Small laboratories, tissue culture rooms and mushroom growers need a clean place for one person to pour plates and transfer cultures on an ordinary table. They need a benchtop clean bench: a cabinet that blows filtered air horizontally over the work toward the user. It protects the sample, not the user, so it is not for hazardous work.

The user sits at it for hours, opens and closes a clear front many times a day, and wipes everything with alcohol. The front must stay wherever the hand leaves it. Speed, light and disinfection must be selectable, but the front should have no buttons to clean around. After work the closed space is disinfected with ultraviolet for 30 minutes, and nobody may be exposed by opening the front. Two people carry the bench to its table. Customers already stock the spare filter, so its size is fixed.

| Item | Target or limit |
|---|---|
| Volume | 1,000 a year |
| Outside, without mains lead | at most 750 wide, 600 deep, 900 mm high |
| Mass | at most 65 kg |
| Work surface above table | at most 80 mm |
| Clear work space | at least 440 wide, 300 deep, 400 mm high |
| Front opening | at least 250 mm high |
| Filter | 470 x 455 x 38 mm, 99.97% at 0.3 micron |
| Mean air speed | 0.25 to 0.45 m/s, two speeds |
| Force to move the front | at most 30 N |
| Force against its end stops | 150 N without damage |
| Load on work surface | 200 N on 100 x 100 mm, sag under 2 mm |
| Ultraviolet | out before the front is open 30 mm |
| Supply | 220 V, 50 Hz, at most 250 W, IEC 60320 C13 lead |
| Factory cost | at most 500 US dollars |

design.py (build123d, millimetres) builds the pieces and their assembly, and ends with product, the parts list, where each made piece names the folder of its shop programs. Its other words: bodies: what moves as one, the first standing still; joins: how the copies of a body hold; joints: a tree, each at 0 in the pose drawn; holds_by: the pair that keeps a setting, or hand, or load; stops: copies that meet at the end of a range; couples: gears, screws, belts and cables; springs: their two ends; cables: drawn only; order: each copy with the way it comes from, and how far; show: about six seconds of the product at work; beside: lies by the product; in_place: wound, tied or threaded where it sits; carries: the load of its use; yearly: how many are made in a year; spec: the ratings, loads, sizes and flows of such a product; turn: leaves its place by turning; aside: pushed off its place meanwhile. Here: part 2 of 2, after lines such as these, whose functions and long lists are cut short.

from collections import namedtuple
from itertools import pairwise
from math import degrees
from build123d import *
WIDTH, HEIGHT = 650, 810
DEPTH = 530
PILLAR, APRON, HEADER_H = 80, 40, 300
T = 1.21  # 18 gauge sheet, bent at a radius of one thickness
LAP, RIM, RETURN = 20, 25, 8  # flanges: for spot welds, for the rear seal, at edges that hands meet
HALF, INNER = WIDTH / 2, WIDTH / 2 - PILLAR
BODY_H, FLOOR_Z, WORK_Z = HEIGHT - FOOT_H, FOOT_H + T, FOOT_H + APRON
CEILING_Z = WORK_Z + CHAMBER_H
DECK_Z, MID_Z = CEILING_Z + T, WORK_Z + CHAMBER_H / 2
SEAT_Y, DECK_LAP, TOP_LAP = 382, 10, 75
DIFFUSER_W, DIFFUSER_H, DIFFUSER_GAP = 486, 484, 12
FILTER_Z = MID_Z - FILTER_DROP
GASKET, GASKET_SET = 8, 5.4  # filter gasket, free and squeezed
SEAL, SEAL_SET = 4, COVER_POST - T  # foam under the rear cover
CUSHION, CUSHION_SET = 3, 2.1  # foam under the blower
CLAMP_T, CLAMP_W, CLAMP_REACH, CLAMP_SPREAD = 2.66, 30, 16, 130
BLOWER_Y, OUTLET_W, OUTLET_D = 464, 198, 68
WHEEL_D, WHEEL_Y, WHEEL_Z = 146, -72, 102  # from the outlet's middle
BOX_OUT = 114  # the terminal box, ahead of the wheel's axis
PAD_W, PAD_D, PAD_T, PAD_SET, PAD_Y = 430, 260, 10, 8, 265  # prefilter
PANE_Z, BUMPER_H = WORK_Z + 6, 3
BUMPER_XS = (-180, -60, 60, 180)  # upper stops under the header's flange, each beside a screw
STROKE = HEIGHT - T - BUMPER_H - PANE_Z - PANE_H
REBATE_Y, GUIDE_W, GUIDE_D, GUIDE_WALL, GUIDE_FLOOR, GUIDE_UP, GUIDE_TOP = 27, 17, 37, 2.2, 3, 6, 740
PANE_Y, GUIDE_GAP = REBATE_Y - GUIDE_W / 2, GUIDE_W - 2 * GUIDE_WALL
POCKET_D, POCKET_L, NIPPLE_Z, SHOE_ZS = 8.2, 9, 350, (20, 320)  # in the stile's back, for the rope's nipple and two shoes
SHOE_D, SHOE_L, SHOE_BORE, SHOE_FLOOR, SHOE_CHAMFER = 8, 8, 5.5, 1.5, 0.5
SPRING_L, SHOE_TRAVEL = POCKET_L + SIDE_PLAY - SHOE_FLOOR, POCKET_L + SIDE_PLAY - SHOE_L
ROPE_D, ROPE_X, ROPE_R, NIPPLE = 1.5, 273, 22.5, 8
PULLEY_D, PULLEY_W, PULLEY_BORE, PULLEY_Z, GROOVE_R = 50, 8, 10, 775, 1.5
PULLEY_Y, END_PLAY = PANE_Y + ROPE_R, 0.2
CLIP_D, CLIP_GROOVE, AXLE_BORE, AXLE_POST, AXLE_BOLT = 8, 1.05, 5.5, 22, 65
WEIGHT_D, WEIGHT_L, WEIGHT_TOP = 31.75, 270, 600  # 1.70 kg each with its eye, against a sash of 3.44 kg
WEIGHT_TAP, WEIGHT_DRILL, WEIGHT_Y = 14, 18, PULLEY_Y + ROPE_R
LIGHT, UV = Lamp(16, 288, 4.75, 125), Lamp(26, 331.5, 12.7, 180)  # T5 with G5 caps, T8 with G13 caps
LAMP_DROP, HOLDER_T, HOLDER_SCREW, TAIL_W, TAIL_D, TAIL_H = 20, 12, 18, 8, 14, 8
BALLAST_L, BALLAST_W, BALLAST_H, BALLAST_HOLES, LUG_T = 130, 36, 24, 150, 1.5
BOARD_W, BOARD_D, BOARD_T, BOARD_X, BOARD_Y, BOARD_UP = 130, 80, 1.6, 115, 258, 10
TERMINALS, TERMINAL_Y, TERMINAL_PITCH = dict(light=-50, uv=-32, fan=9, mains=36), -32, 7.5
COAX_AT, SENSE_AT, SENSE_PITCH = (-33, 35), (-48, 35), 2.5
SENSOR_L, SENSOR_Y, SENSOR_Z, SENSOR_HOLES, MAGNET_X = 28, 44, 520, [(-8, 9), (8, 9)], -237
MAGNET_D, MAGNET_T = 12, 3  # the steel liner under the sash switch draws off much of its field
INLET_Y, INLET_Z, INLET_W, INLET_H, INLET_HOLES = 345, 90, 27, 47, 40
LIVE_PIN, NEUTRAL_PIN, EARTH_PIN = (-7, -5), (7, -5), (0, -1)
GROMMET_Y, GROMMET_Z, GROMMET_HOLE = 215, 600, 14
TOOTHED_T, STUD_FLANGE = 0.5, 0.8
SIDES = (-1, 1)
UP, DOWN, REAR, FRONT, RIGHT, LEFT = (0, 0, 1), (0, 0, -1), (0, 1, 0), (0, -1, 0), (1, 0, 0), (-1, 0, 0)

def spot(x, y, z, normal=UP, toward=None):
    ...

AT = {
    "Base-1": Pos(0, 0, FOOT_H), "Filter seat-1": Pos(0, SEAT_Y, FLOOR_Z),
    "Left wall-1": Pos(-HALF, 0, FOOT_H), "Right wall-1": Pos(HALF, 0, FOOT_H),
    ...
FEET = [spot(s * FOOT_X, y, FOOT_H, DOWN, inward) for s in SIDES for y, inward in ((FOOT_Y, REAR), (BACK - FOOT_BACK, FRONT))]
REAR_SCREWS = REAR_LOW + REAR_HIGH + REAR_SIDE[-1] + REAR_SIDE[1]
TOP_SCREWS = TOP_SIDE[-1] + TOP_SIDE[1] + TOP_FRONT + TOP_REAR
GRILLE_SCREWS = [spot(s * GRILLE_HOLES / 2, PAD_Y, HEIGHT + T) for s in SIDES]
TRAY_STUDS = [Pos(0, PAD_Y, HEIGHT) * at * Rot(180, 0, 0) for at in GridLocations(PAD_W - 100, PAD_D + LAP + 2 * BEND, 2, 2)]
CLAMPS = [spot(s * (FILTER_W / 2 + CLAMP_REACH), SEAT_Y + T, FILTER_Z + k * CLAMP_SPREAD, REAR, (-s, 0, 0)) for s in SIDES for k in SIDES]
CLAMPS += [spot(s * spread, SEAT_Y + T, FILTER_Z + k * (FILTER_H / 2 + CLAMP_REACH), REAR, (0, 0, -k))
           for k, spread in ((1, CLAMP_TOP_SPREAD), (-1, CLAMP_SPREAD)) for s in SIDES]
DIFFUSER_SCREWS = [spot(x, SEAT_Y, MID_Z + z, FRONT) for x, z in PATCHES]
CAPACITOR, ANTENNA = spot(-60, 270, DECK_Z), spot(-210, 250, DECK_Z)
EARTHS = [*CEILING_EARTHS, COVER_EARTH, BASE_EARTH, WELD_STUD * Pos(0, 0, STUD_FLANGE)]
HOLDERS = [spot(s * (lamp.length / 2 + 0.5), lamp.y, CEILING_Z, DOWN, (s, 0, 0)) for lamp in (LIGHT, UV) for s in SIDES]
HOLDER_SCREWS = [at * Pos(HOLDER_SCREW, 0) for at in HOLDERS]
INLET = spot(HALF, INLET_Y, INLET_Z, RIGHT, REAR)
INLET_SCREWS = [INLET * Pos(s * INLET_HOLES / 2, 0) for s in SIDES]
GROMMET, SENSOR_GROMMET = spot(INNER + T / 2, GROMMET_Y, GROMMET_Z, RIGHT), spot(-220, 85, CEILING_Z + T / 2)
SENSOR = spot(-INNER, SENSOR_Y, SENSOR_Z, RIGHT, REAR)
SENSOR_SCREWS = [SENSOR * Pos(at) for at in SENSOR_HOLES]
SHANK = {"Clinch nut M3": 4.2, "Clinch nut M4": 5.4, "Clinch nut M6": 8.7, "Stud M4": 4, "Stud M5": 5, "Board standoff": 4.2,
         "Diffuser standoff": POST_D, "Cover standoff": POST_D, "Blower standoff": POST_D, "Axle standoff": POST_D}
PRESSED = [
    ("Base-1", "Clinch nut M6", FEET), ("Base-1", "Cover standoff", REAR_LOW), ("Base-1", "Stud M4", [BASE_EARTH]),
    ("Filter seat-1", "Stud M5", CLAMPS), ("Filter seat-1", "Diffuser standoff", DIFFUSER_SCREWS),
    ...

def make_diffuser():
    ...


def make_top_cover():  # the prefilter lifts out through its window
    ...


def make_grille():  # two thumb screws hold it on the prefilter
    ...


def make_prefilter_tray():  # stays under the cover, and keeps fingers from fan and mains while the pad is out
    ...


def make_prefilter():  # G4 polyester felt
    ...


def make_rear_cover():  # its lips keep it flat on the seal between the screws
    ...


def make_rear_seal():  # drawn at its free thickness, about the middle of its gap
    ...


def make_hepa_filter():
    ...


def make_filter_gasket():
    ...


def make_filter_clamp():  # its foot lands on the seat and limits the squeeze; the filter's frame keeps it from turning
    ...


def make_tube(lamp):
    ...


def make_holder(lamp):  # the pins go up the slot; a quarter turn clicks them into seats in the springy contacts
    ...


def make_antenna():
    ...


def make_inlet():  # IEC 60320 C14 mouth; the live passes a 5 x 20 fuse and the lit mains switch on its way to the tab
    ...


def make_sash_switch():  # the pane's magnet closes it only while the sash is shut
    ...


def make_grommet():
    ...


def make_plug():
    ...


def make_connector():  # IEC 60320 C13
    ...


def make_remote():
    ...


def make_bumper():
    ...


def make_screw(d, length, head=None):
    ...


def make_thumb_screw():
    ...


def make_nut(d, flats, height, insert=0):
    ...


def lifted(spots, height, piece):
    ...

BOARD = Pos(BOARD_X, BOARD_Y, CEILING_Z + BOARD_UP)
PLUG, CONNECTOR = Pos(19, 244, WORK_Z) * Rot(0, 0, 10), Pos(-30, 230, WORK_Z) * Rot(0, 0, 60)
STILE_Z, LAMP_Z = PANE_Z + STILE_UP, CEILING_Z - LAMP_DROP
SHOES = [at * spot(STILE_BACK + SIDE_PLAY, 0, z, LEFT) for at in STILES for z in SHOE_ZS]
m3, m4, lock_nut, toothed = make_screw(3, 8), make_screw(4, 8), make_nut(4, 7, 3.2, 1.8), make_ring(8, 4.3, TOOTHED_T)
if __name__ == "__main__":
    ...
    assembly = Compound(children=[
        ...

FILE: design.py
        *lifted(EARTHS, LUG_T + TOOTHED_T, make_nut(4, 7, 3.2)),  # Earth nut
        ANTENNA * Pos(0, 0, -T) * make_antenna(),  # Antenna-1
        ANTENNA * make_nut(6, 10, 3),  # Antenna nut-1
        *lifted(HOLDERS[:2], 0, make_holder(LIGHT)),  # Light holder
        *lifted(HOLDERS[2:], 0, make_holder(UV)),  # UV holder
        *lifted(HOLDER_SCREWS, 3, m3),  # Holder screw

        spot(0, LIGHT.y, LAMP_Z, RIGHT, REAR) * make_tube(LIGHT),  # Light tube-1
        spot(0, UV.y, LAMP_Z, RIGHT, REAR) * make_tube(UV),  # UV tube-1
        INLET * make_inlet(),  # Inlet-1
        *lifted(INLET_SCREWS, 3, m3),  # Inlet screw
        *lifted([GROMMET, SENSOR_GROMMET], 0, make_grommet()),  # Grommet
        SENSOR * make_sash_switch(),  # Sash switch-1
        *lifted(SENSOR_SCREWS, 3, m3),  # Switch screw
        spot(0, SEAT_Y + T, FILTER_Z, REAR, RIGHT) * make_filter_gasket(),  # Filter gasket-1
        spot(0, SEAT_Y + T + GASKET_SET, FILTER_Z, REAR, RIGHT) * make_hepa_filter(),  # HEPA filter-1
        *lifted(CLAMPS, 0, make_filter_clamp()),  # Filter clamp
        *lifted(CLAMPS, CLAMP_T, make_nut(5, 8, 4.7, 1.5)),  # Clamp nut
        AT["Rear cover-1"] * make_rear_seal(),  # Rear seal-1
        AT["Rear cover-1"] * make_rear_cover(),  # Rear cover-1
        *lifted(REAR_SCREWS, SEAL_SET + T, toothed),  # Rear washer
        *lifted(REAR_SCREWS, SEAL_SET + T + TOOTHED_T, m4),  # Rear screw
        spot(0, SEAT_Y + T - DIFFUSER_GAP, MID_Z, FRONT, RIGHT) * make_diffuser(),  # Diffuser-1
        *lifted(DIFFUSER_SCREWS, DIFFUSER_GAP, toothed),  # Diffuser washer
        *lifted(DIFFUSER_SCREWS, DIFFUSER_GAP + TOOTHED_T, m4),  # Diffuser screw
        AT["Top cover-1"] * make_top_cover(),  # Top cover-1
        AT["Top cover-1"] * make_prefilter_tray(),  # Prefilter tray-1
        AT["Top cover-1"] * Pos(0, 0, -PAD_SET) * make_prefilter(),  # Prefilter-1
        *lifted(TRAY_STUDS, T, lock_nut),  # Tray nut
        AT["Top cover-1"] * Pos(0, 0, T) * make_grille(),  # Grille-1
        *lifted(GRILLE_SCREWS, T, make_thumb_screw()),  # Thumb screw
        *lifted([Pos(x, PANE_Y, HEIGHT) for x in BUMPER_XS], -T, make_bumper()),  # Bumper
        *lifted(TOP_SCREWS, T, make_screw(4, 6, head=(8, 1))),  # Top screw
        PLUG * make_plug(),  # Plug-1
        CONNECTOR * make_connector(),  # Connector-1
        Pos(-HALF - 35, 430, 0) * make_remote(),  # Remote-1
    ])


def made(material, finish, *names):
    return {name: {"folder": name.lower().replace(" ", "_"), "material": material, "finish": finish} for name in names}


def standard(size, *names):
    return {name: {"bought": size} for name in names}


def unit(what, material, finish, grams, **more):
    return {"bought": what, "material": material, "finish": finish, "grams": grams, **more}


def thread(male, d, pitch, start, end):
    return [{"male": male, "d": d, "pitch": pitch, "from": [0, 0, start], "to": [0, 0, end]}]


def copies(name, count):
    return [f"{name}-{k + 1}" for k in range(count)]


def put(names, way, travel=40):
    return {"put": [names] if isinstance(names, str) else names, "from": list(way), "travel": travel}


def lead(names, *moves):
    return {"put": [names] if isinstance(names, str) else names, "path": moves}


def put_each(name, spots, sense=1, first=0):
    """Fasteners go in along their own axes."""
    return [put(f"{name}-{first + k + 1}", [round(sense * v) for v in at.z_axis.direction], 20) for k, at in enumerate(spots)]


def hardware(sheet):
    """The copies that are pressed into a sheet, each with the way it comes from."""
    counts, found = dict.fromkeys(SHANK, 0), []
    for name, kind, spots in PRESSED:
        if name == sheet:
            found += put_each(kind, spots, -1, counts[kind])
        counts[kind] += len(spots)
    return found


def with_hardware(sheet, way, travel, *welded_on):
    return [{"group": sheet[:-2], "steps": [put(sheet, UP), *hardware(sheet), *welded_on]}, put("@" + sheet[:-2], way, travel)]


def earthed(numbers, way, travel=40):
    return [put([f"Earth {name}-{k}" for k in numbers], way, travel) for name in ("lug", "washer", "nut")]


def cable(colour, *points, d=2):
    return {"d": d, "finish": f"{colour} plastic", "through": [["frame", list(at), list(way)] for at, way in points]}


def terminal(name, pole):
    return (BOARD * Pos(TERMINALS[name] + pole * TERMINAL_PITCH, TERMINAL_Y - 5, BOARD_T + 4)).position

def rope(side, weight):
    """From its nipple in the stile, over the pulley, to a swaged loop in the weight's eye."""
    x = side * ROPE_X
    return {"d": ROPE_D, "finish": "stainless steel", "through": [
        ["sash", [x, PANE_Y, STILE_Z + NIPPLE_Z], UP], ["frame", [x, PANE_Y, PULLEY_Z], UP], ["frame", [x, PULLEY_Y, PULLEY_Z + ROPE_R], REAR],
        ["frame", [x, WEIGHT_Y, PULLEY_Z], DOWN], [weight, [x, WEIGHT_Y, WEIGHT_TOP + 26], DOWN]]}


def from_inlet(colour, tab, shift, *rest):
    """A wire from a tab of the inlet, up the hollow wall and through the grommet."""
    y, z = GROMMET_Y + shift[0], GROMMET_Z + shift[1]
    return cable(colour, ((INLET * Pos(*tab, -29)).position, LEFT), ((HALF - 50, INLET_Y + tab[0], INLET_Z + 50), UP),
                 ((HALF - 50, y, z - 50), UP), ((INNER + 5, y, z), LEFT), ((INNER - 5, y, z), LEFT), *rest)


BOX_Y, BOX_Z = BLOWER_Y + WHEEL_Y - BOX_OUT, DECK_Z + CUSHION_SET + WHEEL_Z  # face of the blower's terminal box
LUGS = [(at * Pos(13, 0, 4)).position for at in EARTHS]
HARNESS = [
    from_inlet("brown", LIVE_PIN, (-2, -1), (terminal("mains", 0), REAR)),
    from_inlet("blue", NEUTRAL_PIN, (0.5, -2), (terminal("mains", 1), REAR)),
    from_inlet("green", EARTH_PIN, (1, 2), (LUGS[0], DOWN)),
    cable("green", (LUGS[1], UP), ((150, BOX_Y - 25, BOX_Z - 10), LEFT), ((24, BOX_Y, BOX_Z), REAR)),
    # Top cover and worktop have leads with slack, so that they can be wired while tilted up
    cable("green", (LUGS[2], UP), ((215, 60, 620), UP), ((215, 230, 720), UP), (LUGS[3], UP)),
    cable("green", (LUGS[4], UP), ((0, 250, FLOOR_Z + 15), LEFT), ((-100, 215, FLOOR_Z + 15), FRONT), ((0, 180, FLOOR_Z + 15), RIGHT), (LUGS[5], UP)),
    *[cable(colour, (terminal("fan", k), FRONT), (terminal("fan", k) + Vector(0, -12, 25), UP), ((8 * k, BOX_Y, BOX_Z), REAR))
      for k, colour in enumerate(("grey", "black", "blue"))],
    *[cable("brown", (CAPACITOR.position + Vector(-24 - 16 * k, 0, 32), UP), ((-16 - 8 * k, BOX_Y, BOX_Z), REAR)) for k in (0, 1)],
    *[cable(colour, (terminal(name, k), FRONT), (terminal(name, k) + Vector(0, -14, 22), UP), ((40 + 8 * k, lamp.y, DECK_Z + BALLAST_H), DOWN))
      for name, lamp in (("light", LIGHT), ("uv", UV)) for k, colour in enumerate(("brown", "blue"))],
    *[cable("white", ((s * BALLAST_L / 2, lamp.y + 4 * k, DECK_Z + 18), (s, 0, 0)),
            ((s * (lamp.length + HOLDER_T + 1) / 2, lamp.y + 4 * k, CEILING_Z + TAIL_H), DOWN))
      for lamp in (LIGHT, UV) for s in SIDES for k in SIDES],
    cable("grey", ((BOARD * Pos(*COAX_AT, BOARD_T)).position, UP), ((-20, 235, DECK_Z + 45), LEFT), (ANTENNA.position + Vector(0, 0, 9 - T), DOWN), d=1.4),
    *[cable("black", ((SENSOR * Pos(SENSOR_L / 2, 2 * k - 1, 3)).position, REAR), ((SENSOR_GROMMET * Pos(2 * k - 1, 0, -8)).position, UP),
            ((SENSOR_GROMMET * Pos(2 * k - 1, 0, 8)).position, UP), ((-160, 315 + 2 * k, DECK_Z + 25), RIGHT), ((30, 320 + 2 * k, DECK_Z + 35), RIGHT),
            ((BOARD * Pos(SENSE_AT) * Pos(k * SENSE_PITCH, 0, BOARD_T + 7)).position, DOWN), d=1.4) for k in (0, 1)],
]


def cord():
    points = [((PLUG * Pos(0, -36, 9)).position, FRONT)]
    for k, (x, width) in enumerate([(8, 28), (4, 20), (2, 15), (0, 10)]):
        z, front, rear = WORK_Z + 3.5 + 7 * k, 135 + 8 * k, 232 + 4 * k
        points += [((x + width, 170, z), FRONT), ((x, front, z), LEFT), ((x - width, 170, z), REAR)]
        points += [((-16, 205, z + 20), REAR), ((-12, rear, 0.5 * (z + WORK_Z) + 28), RIGHT), ((-4, 205, z + 20), FRONT)]
    end = (CONNECTOR * Pos(0, -42, 11)).position
    return {**cable("black", *points, ((28, 185, WORK_Z + 24), FRONT), (end, (-0.87, 0.5, 0)), d=7), "finish": "black rubber"}


WELDED = ["Base", "Foot plate", "Stiffener", "Filter seat", "Filter shelf", "Left liner", "Right liner", "Pipe bracket",
          "Ceiling", "Fan deck", "Left wall", "Right wall"]
WELDS = [("Base-1", name) for name in (*copies("Foot plate", 4), *copies("Stiffener", 2), "Filter seat-1")]
WELDS += [(f"{side} liner-1", name) for side in ("Left", "Right") for name in ("Base-1", "Filter seat-1", "Ceiling-1")]
WELDS += [(f"{side} wall-1", name) for side in ("Left", "Right") for name in ("Base-1", "Filter seat-1", "Fan deck-1")]
WELDS += list(zip(copies("Pipe bracket", 4), ["Left liner-1"] * 2 + ["Right liner-1"] * 2))
WELDS += [("Filter seat-1", "Ceiling-1"), ("Filter seat-1", "Fan deck-1"), ("Filter seat-1", "Filter shelf-1"), ("Weld stud-1", "Worktop-1")]
# Foam and bumpers are self-adhesive.
# Neutral silicone holds the rest; its beds under stiles, rail and worktop are left out
BONDS = [("Worktop-1", "Stiffener-1"), ("Worktop-1", "Stiffener-2"), ("Pull rail-1", "Pane-1"), ("Magnet-1", "Pane-1"),
         ("Filter gasket-1", "HEPA filter-1"), ("Rear seal-1", "Rear cover-1")]
BONDS += [("Weight pipe-1", "Left liner-1"), ("Weight pipe-2", "Right liner-1")]
BONDS += [("Sealant-1", name) for name in ("Worktop-1", "Left liner-1", "Right liner-1")]
BONDS += [(f"{a}-{k}", b) for k in (1, 2) for a, b in (("Stile", "Pane-1"), ("Buffer", f"Guide-{k}"))]
BONDS += [(name, "Header-1") for name in copies("Bumper", 4)]
SASH = ["Pane-1", "Pull rail-1", "Magnet-1", *copies("Stile", 2), *copies("Dowel", 4), *copies("Rope stop", 2), *copies("Shoe spring", 4)]
SIDE_OF = {1: 1, 2: 1, 3: 2, 4: 2}  # the stile and guide of each shoe and dowel
OUT_OF_CHAMBER, OVER_DECK = [(0, 0, -80), (0, -SEAT_Y, 0)], [(0, 0, 12), (0, -30, 0), (0, 0, 300)]
ROLL = degrees(STROKE / ROPE_R)
# 390 m3/h is 0.45 m/s in the chamber and takes 310 Pa with new filters: HEPA 230, outlet 40, prefilter and slots 35, diffuser 5
BLOWER_NAME = "double-inlet centrifugal fan 146, two speeds, 220 V 200 W, 390 m3/h at 380 Pa, with thermal cut-out"
CORD_NAME = "mains cord 3 x 0.75, 250 V 10 A, with plug and C13 connector"

product = {
    "name": "Benchtop laminar flow clean bench",
    "yearly": 1000,
    "pieces": {
        **made("steel DC01", "white paint", *WELDED, "Header", "Top cover", "Grille", "Prefilter tray", "Rear cover", "Diffuser"),
        **made("stainless steel 304", "stainless steel", "Worktop", "Shoe spring"),
        **made("steel DC01", "zinc steel", "Filter clamp", "Rope guard"),
        **made("aluminium 6063-T6", "white paint", "Pull rail"),
        **made("aluminium 6063-T6", "black aluminium", "Guide"),
        **made("PVC", "grey plastic", "Stile", "Weight pipe"),
        **made("acetal (POM)", "white plastic", "Pulley", "Shoe"),
        **made("free-cutting steel 11SMnPb30", "zinc steel", "Axle"),
        **made("mild steel S235", "zinc steel", "Weight"),
        **made("felt", "white felt", "Prefilter"),
        **made("foam", "black foam", "Blower gasket"),
        **made("rubber EPDM", "black rubber", "Buffer", "Isolator"),
        **made("FR4", "green plastic", "Relay board"),
        **{f"Clinch nut M{d}": {"bought": f"CLINCH M{d}"} for d in (3, 4, 6)},
        **{f"Stud M{d}": {"bought": f"STUD M{d}x12"} for d in (4, 5)},
        **standard("STANDOFF M3x10", "Board standoff"), **standard("STANDOFF M4x12", "Diffuser standoff"),
        **standard("STANDOFF M4x4", "Cover standoff"), **standard("STANDOFF M5x8", "Blower standoff"),
        **standard("STANDOFF M5x22", "Axle standoff"),  # the blind kind, which leaves the outer wall shut
        # Axle bolts, eye bolts, blower screws and guide screws go in with threadlocker
        **standard("ISO7045 M3x8", "Board screw", "Holder screw", "Inlet screw", "Switch screw"),
        **standard("ISO7045 M4x8", "Rear screw", "Diffuser screw"),
        **standard("ISO4762 M5x65", "Axle bolt"), **standard("ISO7045 M5x8", "Blower screw"), **standard("ISO7045 M6x16", "Foot screw"),
        **standard("ISO10642 M3x8", "Guide screw"), **standard("DIN6799 8", "Clip"), **standard("ISO4035 M6", "Antenna nut"),
        **standard("ISO4032 M4", "Earth nut"), **standard("ISO10511 M4", "Lock nut", "Tray nut"), **standard("ISO7040 M5", "Clamp nut"),
        **standard("FOOT 10x3", "Bumper"), **standard(f"MAGNET {MAGNET_D}x{MAGNET_T}", "Magnet"),
        # Toothed washers bite through the powder, and so earth the rear cover and the diffuser
        **{f"{name} washer": unit("toothed lock washer DIN 6798 A 4.3", "steel", "zinc steel", 0.2) for name in ("Earth", "Rear", "Diffuser")},
        "Top screw": unit("wafer-head screw M4 x 6, cross recess", "steel", "zinc steel", 0.9, threads=thread(True, 4, 0.7, 0, -6)),
        "Thumb screw": unit("knurled thumb screw DIN 653 M4 x 8", "steel", "zinc steel", 6, threads=thread(True, 4, 0.7, 0, -8)),
        "Washer": unit("large washer ISO 7093 5.3 x 15 x 1.2", "steel", "zinc steel", 1.5),
        "Weld stud": unit("weld stud ISO 13918 PT M4 x 10", "stainless steel 304", "stainless steel", 1, threads=thread(True, 4, 0.7, STUD_FLANGE, 10)),
        "Foot": unit("rubber foot 30 x 17 with steel washer", "rubber", "black rubber", 15),
        "Pane": unit("toughened UV-blocking glass 532 x 460 x 5, four holes, edges ground", "glass", "clear", 3058),
        "Dowel": unit("nylon dowel pin 5 x 12", "PA6", "white plastic", 0.3),
        "Rope stop": unit("barrel nipple 8 x 8, swaged on 1.5 wire rope", "brass", "brass", 3),
        "Sealant": unit("neutral silicone sealant", "silicone", "white plastic", 15),
        "Eye bolt": unit("eye bolt M6", "steel", "zinc steel", 25, threads=thread(True, 6, 1, 0, -11)),
        "Blower scroll": unit(BLOWER_NAME, "steel", "zinc steel", 2300),
        "Blower wheel": unit(BLOWER_NAME, "steel", "zinc steel", 1500),
        "HEPA filter": unit("mini-pleat HEPA filter H13, 470 x 455 x 38, aluminium frame", "aluminium", "white paper", 1800),
        "Filter gasket": unit("soft closed-cell EPDM foam tape 15 x 8", "foam", "black foam", 25),
        "Rear seal": unit("soft closed-cell EPDM foam tape 20 x 4", "foam", "black foam", 22),
        "Light tube": unit("fluorescent tube T5 8 W, G5", "glass", "white glass", 25),
        "UV tube": unit("germicidal tube T8 10 W, G13", "glass", "clear", 55),
        "Light holder": unit("lamp holder G5, 250 V 2 A", "PC", "white plastic", 8),
        "UV holder": unit("lamp holder G13, 250 V 2 A", "PC", "white plastic", 12),
        "Light ballast": unit("electronic ballast 220 V 8 W", "PC", "white plastic", 70),
        "UV ballast": unit("electronic ballast 220 V 10 W", "PC", "white plastic", 70),
        "Capacitor": unit("motor run capacitor 5 uF 450 V", "PBT", "black plastic", 40),
        "Earth lug": unit("ring terminal M4", "copper", "tin", 2),
        "Antenna": unit("stub antenna 433 MHz, M6 bush", "ASA", "black plastic", 6, threads=thread(True, 6, 1, 0, 9)),
        "Inlet": unit("mains inlet IEC 60320 C14 with lit rocker switch and fuse 5 x 20 T3.15 A 250 V", "PA6", "black plastic", 30),
        "Sash switch": unit("reed switch in a flat case, normally open, pull-in 10 to 15 AT, 0.5 A, with leads and plug", "PA6", "white plastic", 8),
        "Grommet": unit("rubber grommet 14 x 9", "rubber", "black rubber", 1),
        "Plug": unit(CORD_NAME, "PVC", "black plastic", 40),
        "Connector": unit(CORD_NAME, "PVC", "black plastic", 30),
        "Remote": unit("four-key remote 433 MHz with its cell", "ABS", "grey plastic", 30),
    },
    "bodies": {
        "frame": [], "sash": SASH,
        "left weight": ["Weight-1", "Eye bolt-1"], "right weight": ["Weight-2", "Eye bolt-2"],
        "left pulley": ["Pulley-1"], "right pulley": ["Pulley-2"], "wheel": ["Blower wheel-1"],
        **{f"shoe {k}": [f"Shoe-{k}"] for k in SIDE_OF},
    },
    # Laps are spot welded; the walls' lower edges are TIG welded; the worktop's stud is discharge welded.
    # After coating, silicone seals every other seam, open corner and grommet of plenum and chamber; those beads are left out
    "joins": [[a, b, "weld"] for a, b in WELDS] + [[a, b, "glue"] for a, b in BONDS]
    + [[step["put"][0], sheet, "press"] for sheet in AT for step in hardware(sheet)]
    + [[f"Dowel-{k}", f"Stile-{side}", "press"] for k, side in SIDE_OF.items()]
    + [[f"{lamp} tube-1", f"{lamp} holder-{k}", "snap"] for lamp in ("Light", "UV") for k in (1, 2)]
    + [["Plug-1", "Worktop-1", "rests"], ["Connector-1", "Worktop-1", "rests"]],
    "joints": [
        {"name": "lift", "type": "slide", "on": "frame", "moves": "sash", "at": [0, PANE_Y, PANE_Z], "axis": UP, "range": [0, STROKE],
         "holds_by": ["Shoe-1", "Guide-1"]},
        *[{"name": f"shoe {k}", "type": "slide", "on": "sash", "moves": f"shoe {k}", "at": list(at.position), "axis": list(at.z_axis.direction),
           "range": [0, SHOE_TRAVEL]} for k, at in enumerate(SHOES, 1)],
        *[{"name": f"{side} drop", "type": "cord", "on": "frame", "moves": f"{side} weight", "at": [s * ROPE_X, WEIGHT_Y, PULLEY_Z],
           "axis": DOWN, "range": [0, STROKE]} for side, s in zip(("left", "right"), SIDES)],
        *[{"name": f"{side} turn", "type": "hinge", "on": "frame", "moves": f"{side} pulley", "at": [s * ROPE_X, PULLEY_Y, PULLEY_Z],
           "axis": LEFT} for side, s in zip(("left", "right"), SIDES)],
        {"name": "fan", "type": "hinge", "on": "frame", "moves": "wheel", "at": [0, BLOWER_Y + WHEEL_Y, BOX_Z], "axis": LEFT},
    ],
    "stops": [{"joint": "lift", "at": 0, "between": ["Pane-1", "Buffer-1"]}, {"joint": "lift", "at": STROKE, "between": ["Pane-1", "Bumper-1"]},
              *[{"joint": f"shoe {k}", "at": at, "between": [f"Shoe-{k}", f"{other}-{side}"]}
                for k, side in SIDE_OF.items() for at, other in ((0, "Guide"), (SHOE_TRAVEL, "Stile"))]],
    "springs": [{"copy": f"Shoe spring-{k}", "from": [f"shoe {k}", list((at * Pos(0, 0, SHOE_FLOOR)).position)],
                 "to": ["sash", list((at * Pos(0, 0, SHOE_FLOOR + SPRING_L)).position)]} for k, at in enumerate(SHOES, 1)],
    "couples": [{"follows": f"{side} drop", "drive": "lift", "ratio": 1, "cable": True} for side in ("left", "right")],
    "cables": [rope(-1, "left weight"), rope(1, "right weight"), *HARNESS, cord()],
    "order": [
        *with_hardware("Base-1", UP, 60), put(copies("Foot plate", 4), DOWN), put(copies("Stiffener", 2), UP),
        *with_hardware("Filter seat-1", UP, 60, put("Filter shelf-1", REAR)),
        *with_hardware("Left liner-1", UP, 600, put(copies("Pipe bracket", 4)[:2], LEFT)),
        *with_hardware("Right liner-1", UP, 600, put(copies("Pipe bracket", 4)[2:], RIGHT)),
        *with_hardware("Ceiling-1", UP, 300), *with_hardware("Fan deck-1", UP, 300),
        *with_hardware("Left wall-1", LEFT, 100), *with_hardware("Right wall-1", RIGHT, 100),
        *put_each("Foot", FEET), *put_each("Foot screw", FEET), *earthed([5], UP),
        {"group": "worktop", "steps": [put("Worktop-1", UP), put("Weld stud-1", DOWN), *earthed([6], DOWN)]},
        lead("@worktop", (0, 0, LAP), (0, -SEAT_Y - 10, 0)),
        {"group": "filter", "steps": [put("HEPA filter-1", UP), put("Filter gasket-1", FRONT)]}, put("@filter", REAR, 200),
        *[step for name in ("Filter clamp", "Clamp nut") for step in (
            put(copies(name, 8)[:6], REAR, 200), lead(copies(name, 8)[6:], (0, 80, 0), (0, 0, 40), (0, 120, 0)))],
        {"group": "rear cover", "steps": [put("Rear cover-1", UP), put("Rear seal-1", FRONT)]}, put("@rear cover", REAR),
        put(copies("Rear washer", 12), REAR), put(copies("Rear screw", 12), REAR),
        {**put("Diffuser-1", FRONT, SEAT_Y), "turn": {"at": [0, SEAT_Y - DIFFUSER_GAP, MID_Z - DIFFUSER_H / 2], "axis": RIGHT, "angle": 30}},
        *[step for name in ("Diffuser washer", "Diffuser screw") for step in (
            put(copies(name, 4)[::2], FRONT, 400), lead(copies(name, 4)[1::2], (0, -20, 0), *OUT_OF_CHAMBER))],
        lead(copies("Light holder", 2) + copies("UV holder", 2) + ["Antenna-1", "Grommet-2"], *OUT_OF_CHAMBER),
        lead("Sash switch-1", (30, 0, 0), (0, -80, 0)), lead(copies("Switch screw", 2), (30, 0, 0), (0, -80, 0)),
        lead(copies("Holder screw", 4), *OUT_OF_CHAMBER), put("Antenna nut-1", UP, 300),
        *[{**lead(f"{name} tube-1", *OUT_OF_CHAMBER), "turn": {"at": [0, lamp.y, LAMP_Z], "axis": RIGHT, "angle": 90}}
          for name, lamp in (("Light", LIGHT), ("UV", UV))],
        *[step for k in (1, 2) for step in (
            {"group": f"guide {k}", "steps": [put(f"Guide-{k}", UP), put(f"Buffer-{k}", DOWN, 50)]},
            put(f"@guide {k}", UP, 800))],
        *[lead(copies("Guide screw", 6)[3 * k:3 * k + 3], (-s * 60, 0, 0), (0, -40, 0)) for k, s in enumerate(SIDES)],
        {"put": ["Sealant-1"], "in_place": "poured"},
        {"group": "sash", "steps": [
            put("Pane-1", UP), put("Stile-1", LEFT), put("Stile-2", RIGHT), put(copies("Dowel", 4), FRONT), put("Pull rail-1", FRONT), put("Magnet-1", REAR),
            put("Rope stop-1", LEFT), put("Rope stop-2", RIGHT), *put_each("Shoe spring", SHOES, -1), *put_each("Shoe", SHOES, -1)]},
        put("@sash", UP, 760), put(copies("Weight pipe", 2), UP, 800),
        *[step for k, s in enumerate(SIDES, 1) for step in (
            {"group": f"weight {k}", "steps": [put(f"Weight-{k}", UP), put(f"Eye bolt-{k}", UP)]}, put(f"@weight {k}", UP, 500),
            {"group": f"pulley {k}", "steps": [put(f"Axle-{k}", UP), put(f"Pulley-{k}", (s, 0, 0)), put(f"Clip-{k}", FRONT if s > 0 else DOWN), put(f"Rope guard-{k}", (-s, 0, 0))]},
            put(f"@pulley {k}", UP, 70), lead(f"Axle bolt-{k}", (-s * (AXLE_BOLT + 10), 0, 0), (0, TOP_LAP, 0), (0, 0, 60)))],
        {"group": "header", "steps": [put("Header-1", UP), put(copies("Bumper", 4), DOWN)]}, put("@header", UP, HEADER_H + 10),
        lead("Blower gasket-1", *OVER_DECK), lead(["Blower scroll-1", "Blower wheel-1"], *OVER_DECK),
        *[lead(copies(name, 4), *OVER_DECK) for name in ("Isolator", "Washer", "Blower screw")],
        put(["Relay board-1", "Light ballast-1", "UV ballast-1", "Capacitor-1"], UP, 300),
        put(copies("Board screw", 6) + copies("Lock nut", 5), UP, 300), *earthed([1, 2, 3], UP, 300),
        lead("Grommet-1", (-20, 0, 0), (0, 0, 250)), put("Inlet-1", RIGHT), put(copies("Inlet screw", 2), RIGHT),
        {"group": "top cover", "steps": [put("Top cover-1", UP), *hardware("Top cover-1"),
                                         put("Prefilter tray-1", DOWN), put(copies("Tray nut", 4), DOWN), *earthed([4], DOWN)]},
        put("@top cover", UP), put(copies("Top screw", 12), UP), put("Prefilter-1", UP), put("Grille-1", UP), put(copies("Thumb screw", 2), UP),
        {**put(["Plug-1", "Connector-1"], FRONT, 320), "aside": {name: [0, 0, STROKE] for name in SASH + copies("Shoe", 4)}}, put("Remote-1", LEFT),
    ],
    "show": [{"move": {"lift": STROKE, "left turn": ROLL, "right turn": ROLL}, "seconds": 1.5}, {"light": True, "seconds": 0.5},
             {"move": {"fan": 2160}, "seconds": 2.5, "steady": True}, {"move": {"lift": 0, "left turn": 0, "right turn": 0}, "seconds": 1.5}],
    "carries": [{"on": ["Worktop-1"], "newtons": 200}],
    "beside": ["Remote-1"],
    "spec": {"size": [None, DEPTH, HEIGHT], "volts": 220, "watts": 225,
             "work": [{"drive": "lift", "by": "hand", "out": "left drop", "travel": STROKE}],
             "loads": [{"joint": "lift", "newtons": 150}],  # a hand's full force against the stops
             "flows": [{"of": "air", "bar": 0.0038, "in": [0, PAD_Y, HEIGHT + 2], "out": [0, 2 * REBATE_Y, WORK_Z + STROKE / 2], "open": {"lift": STROKE}}]},
}
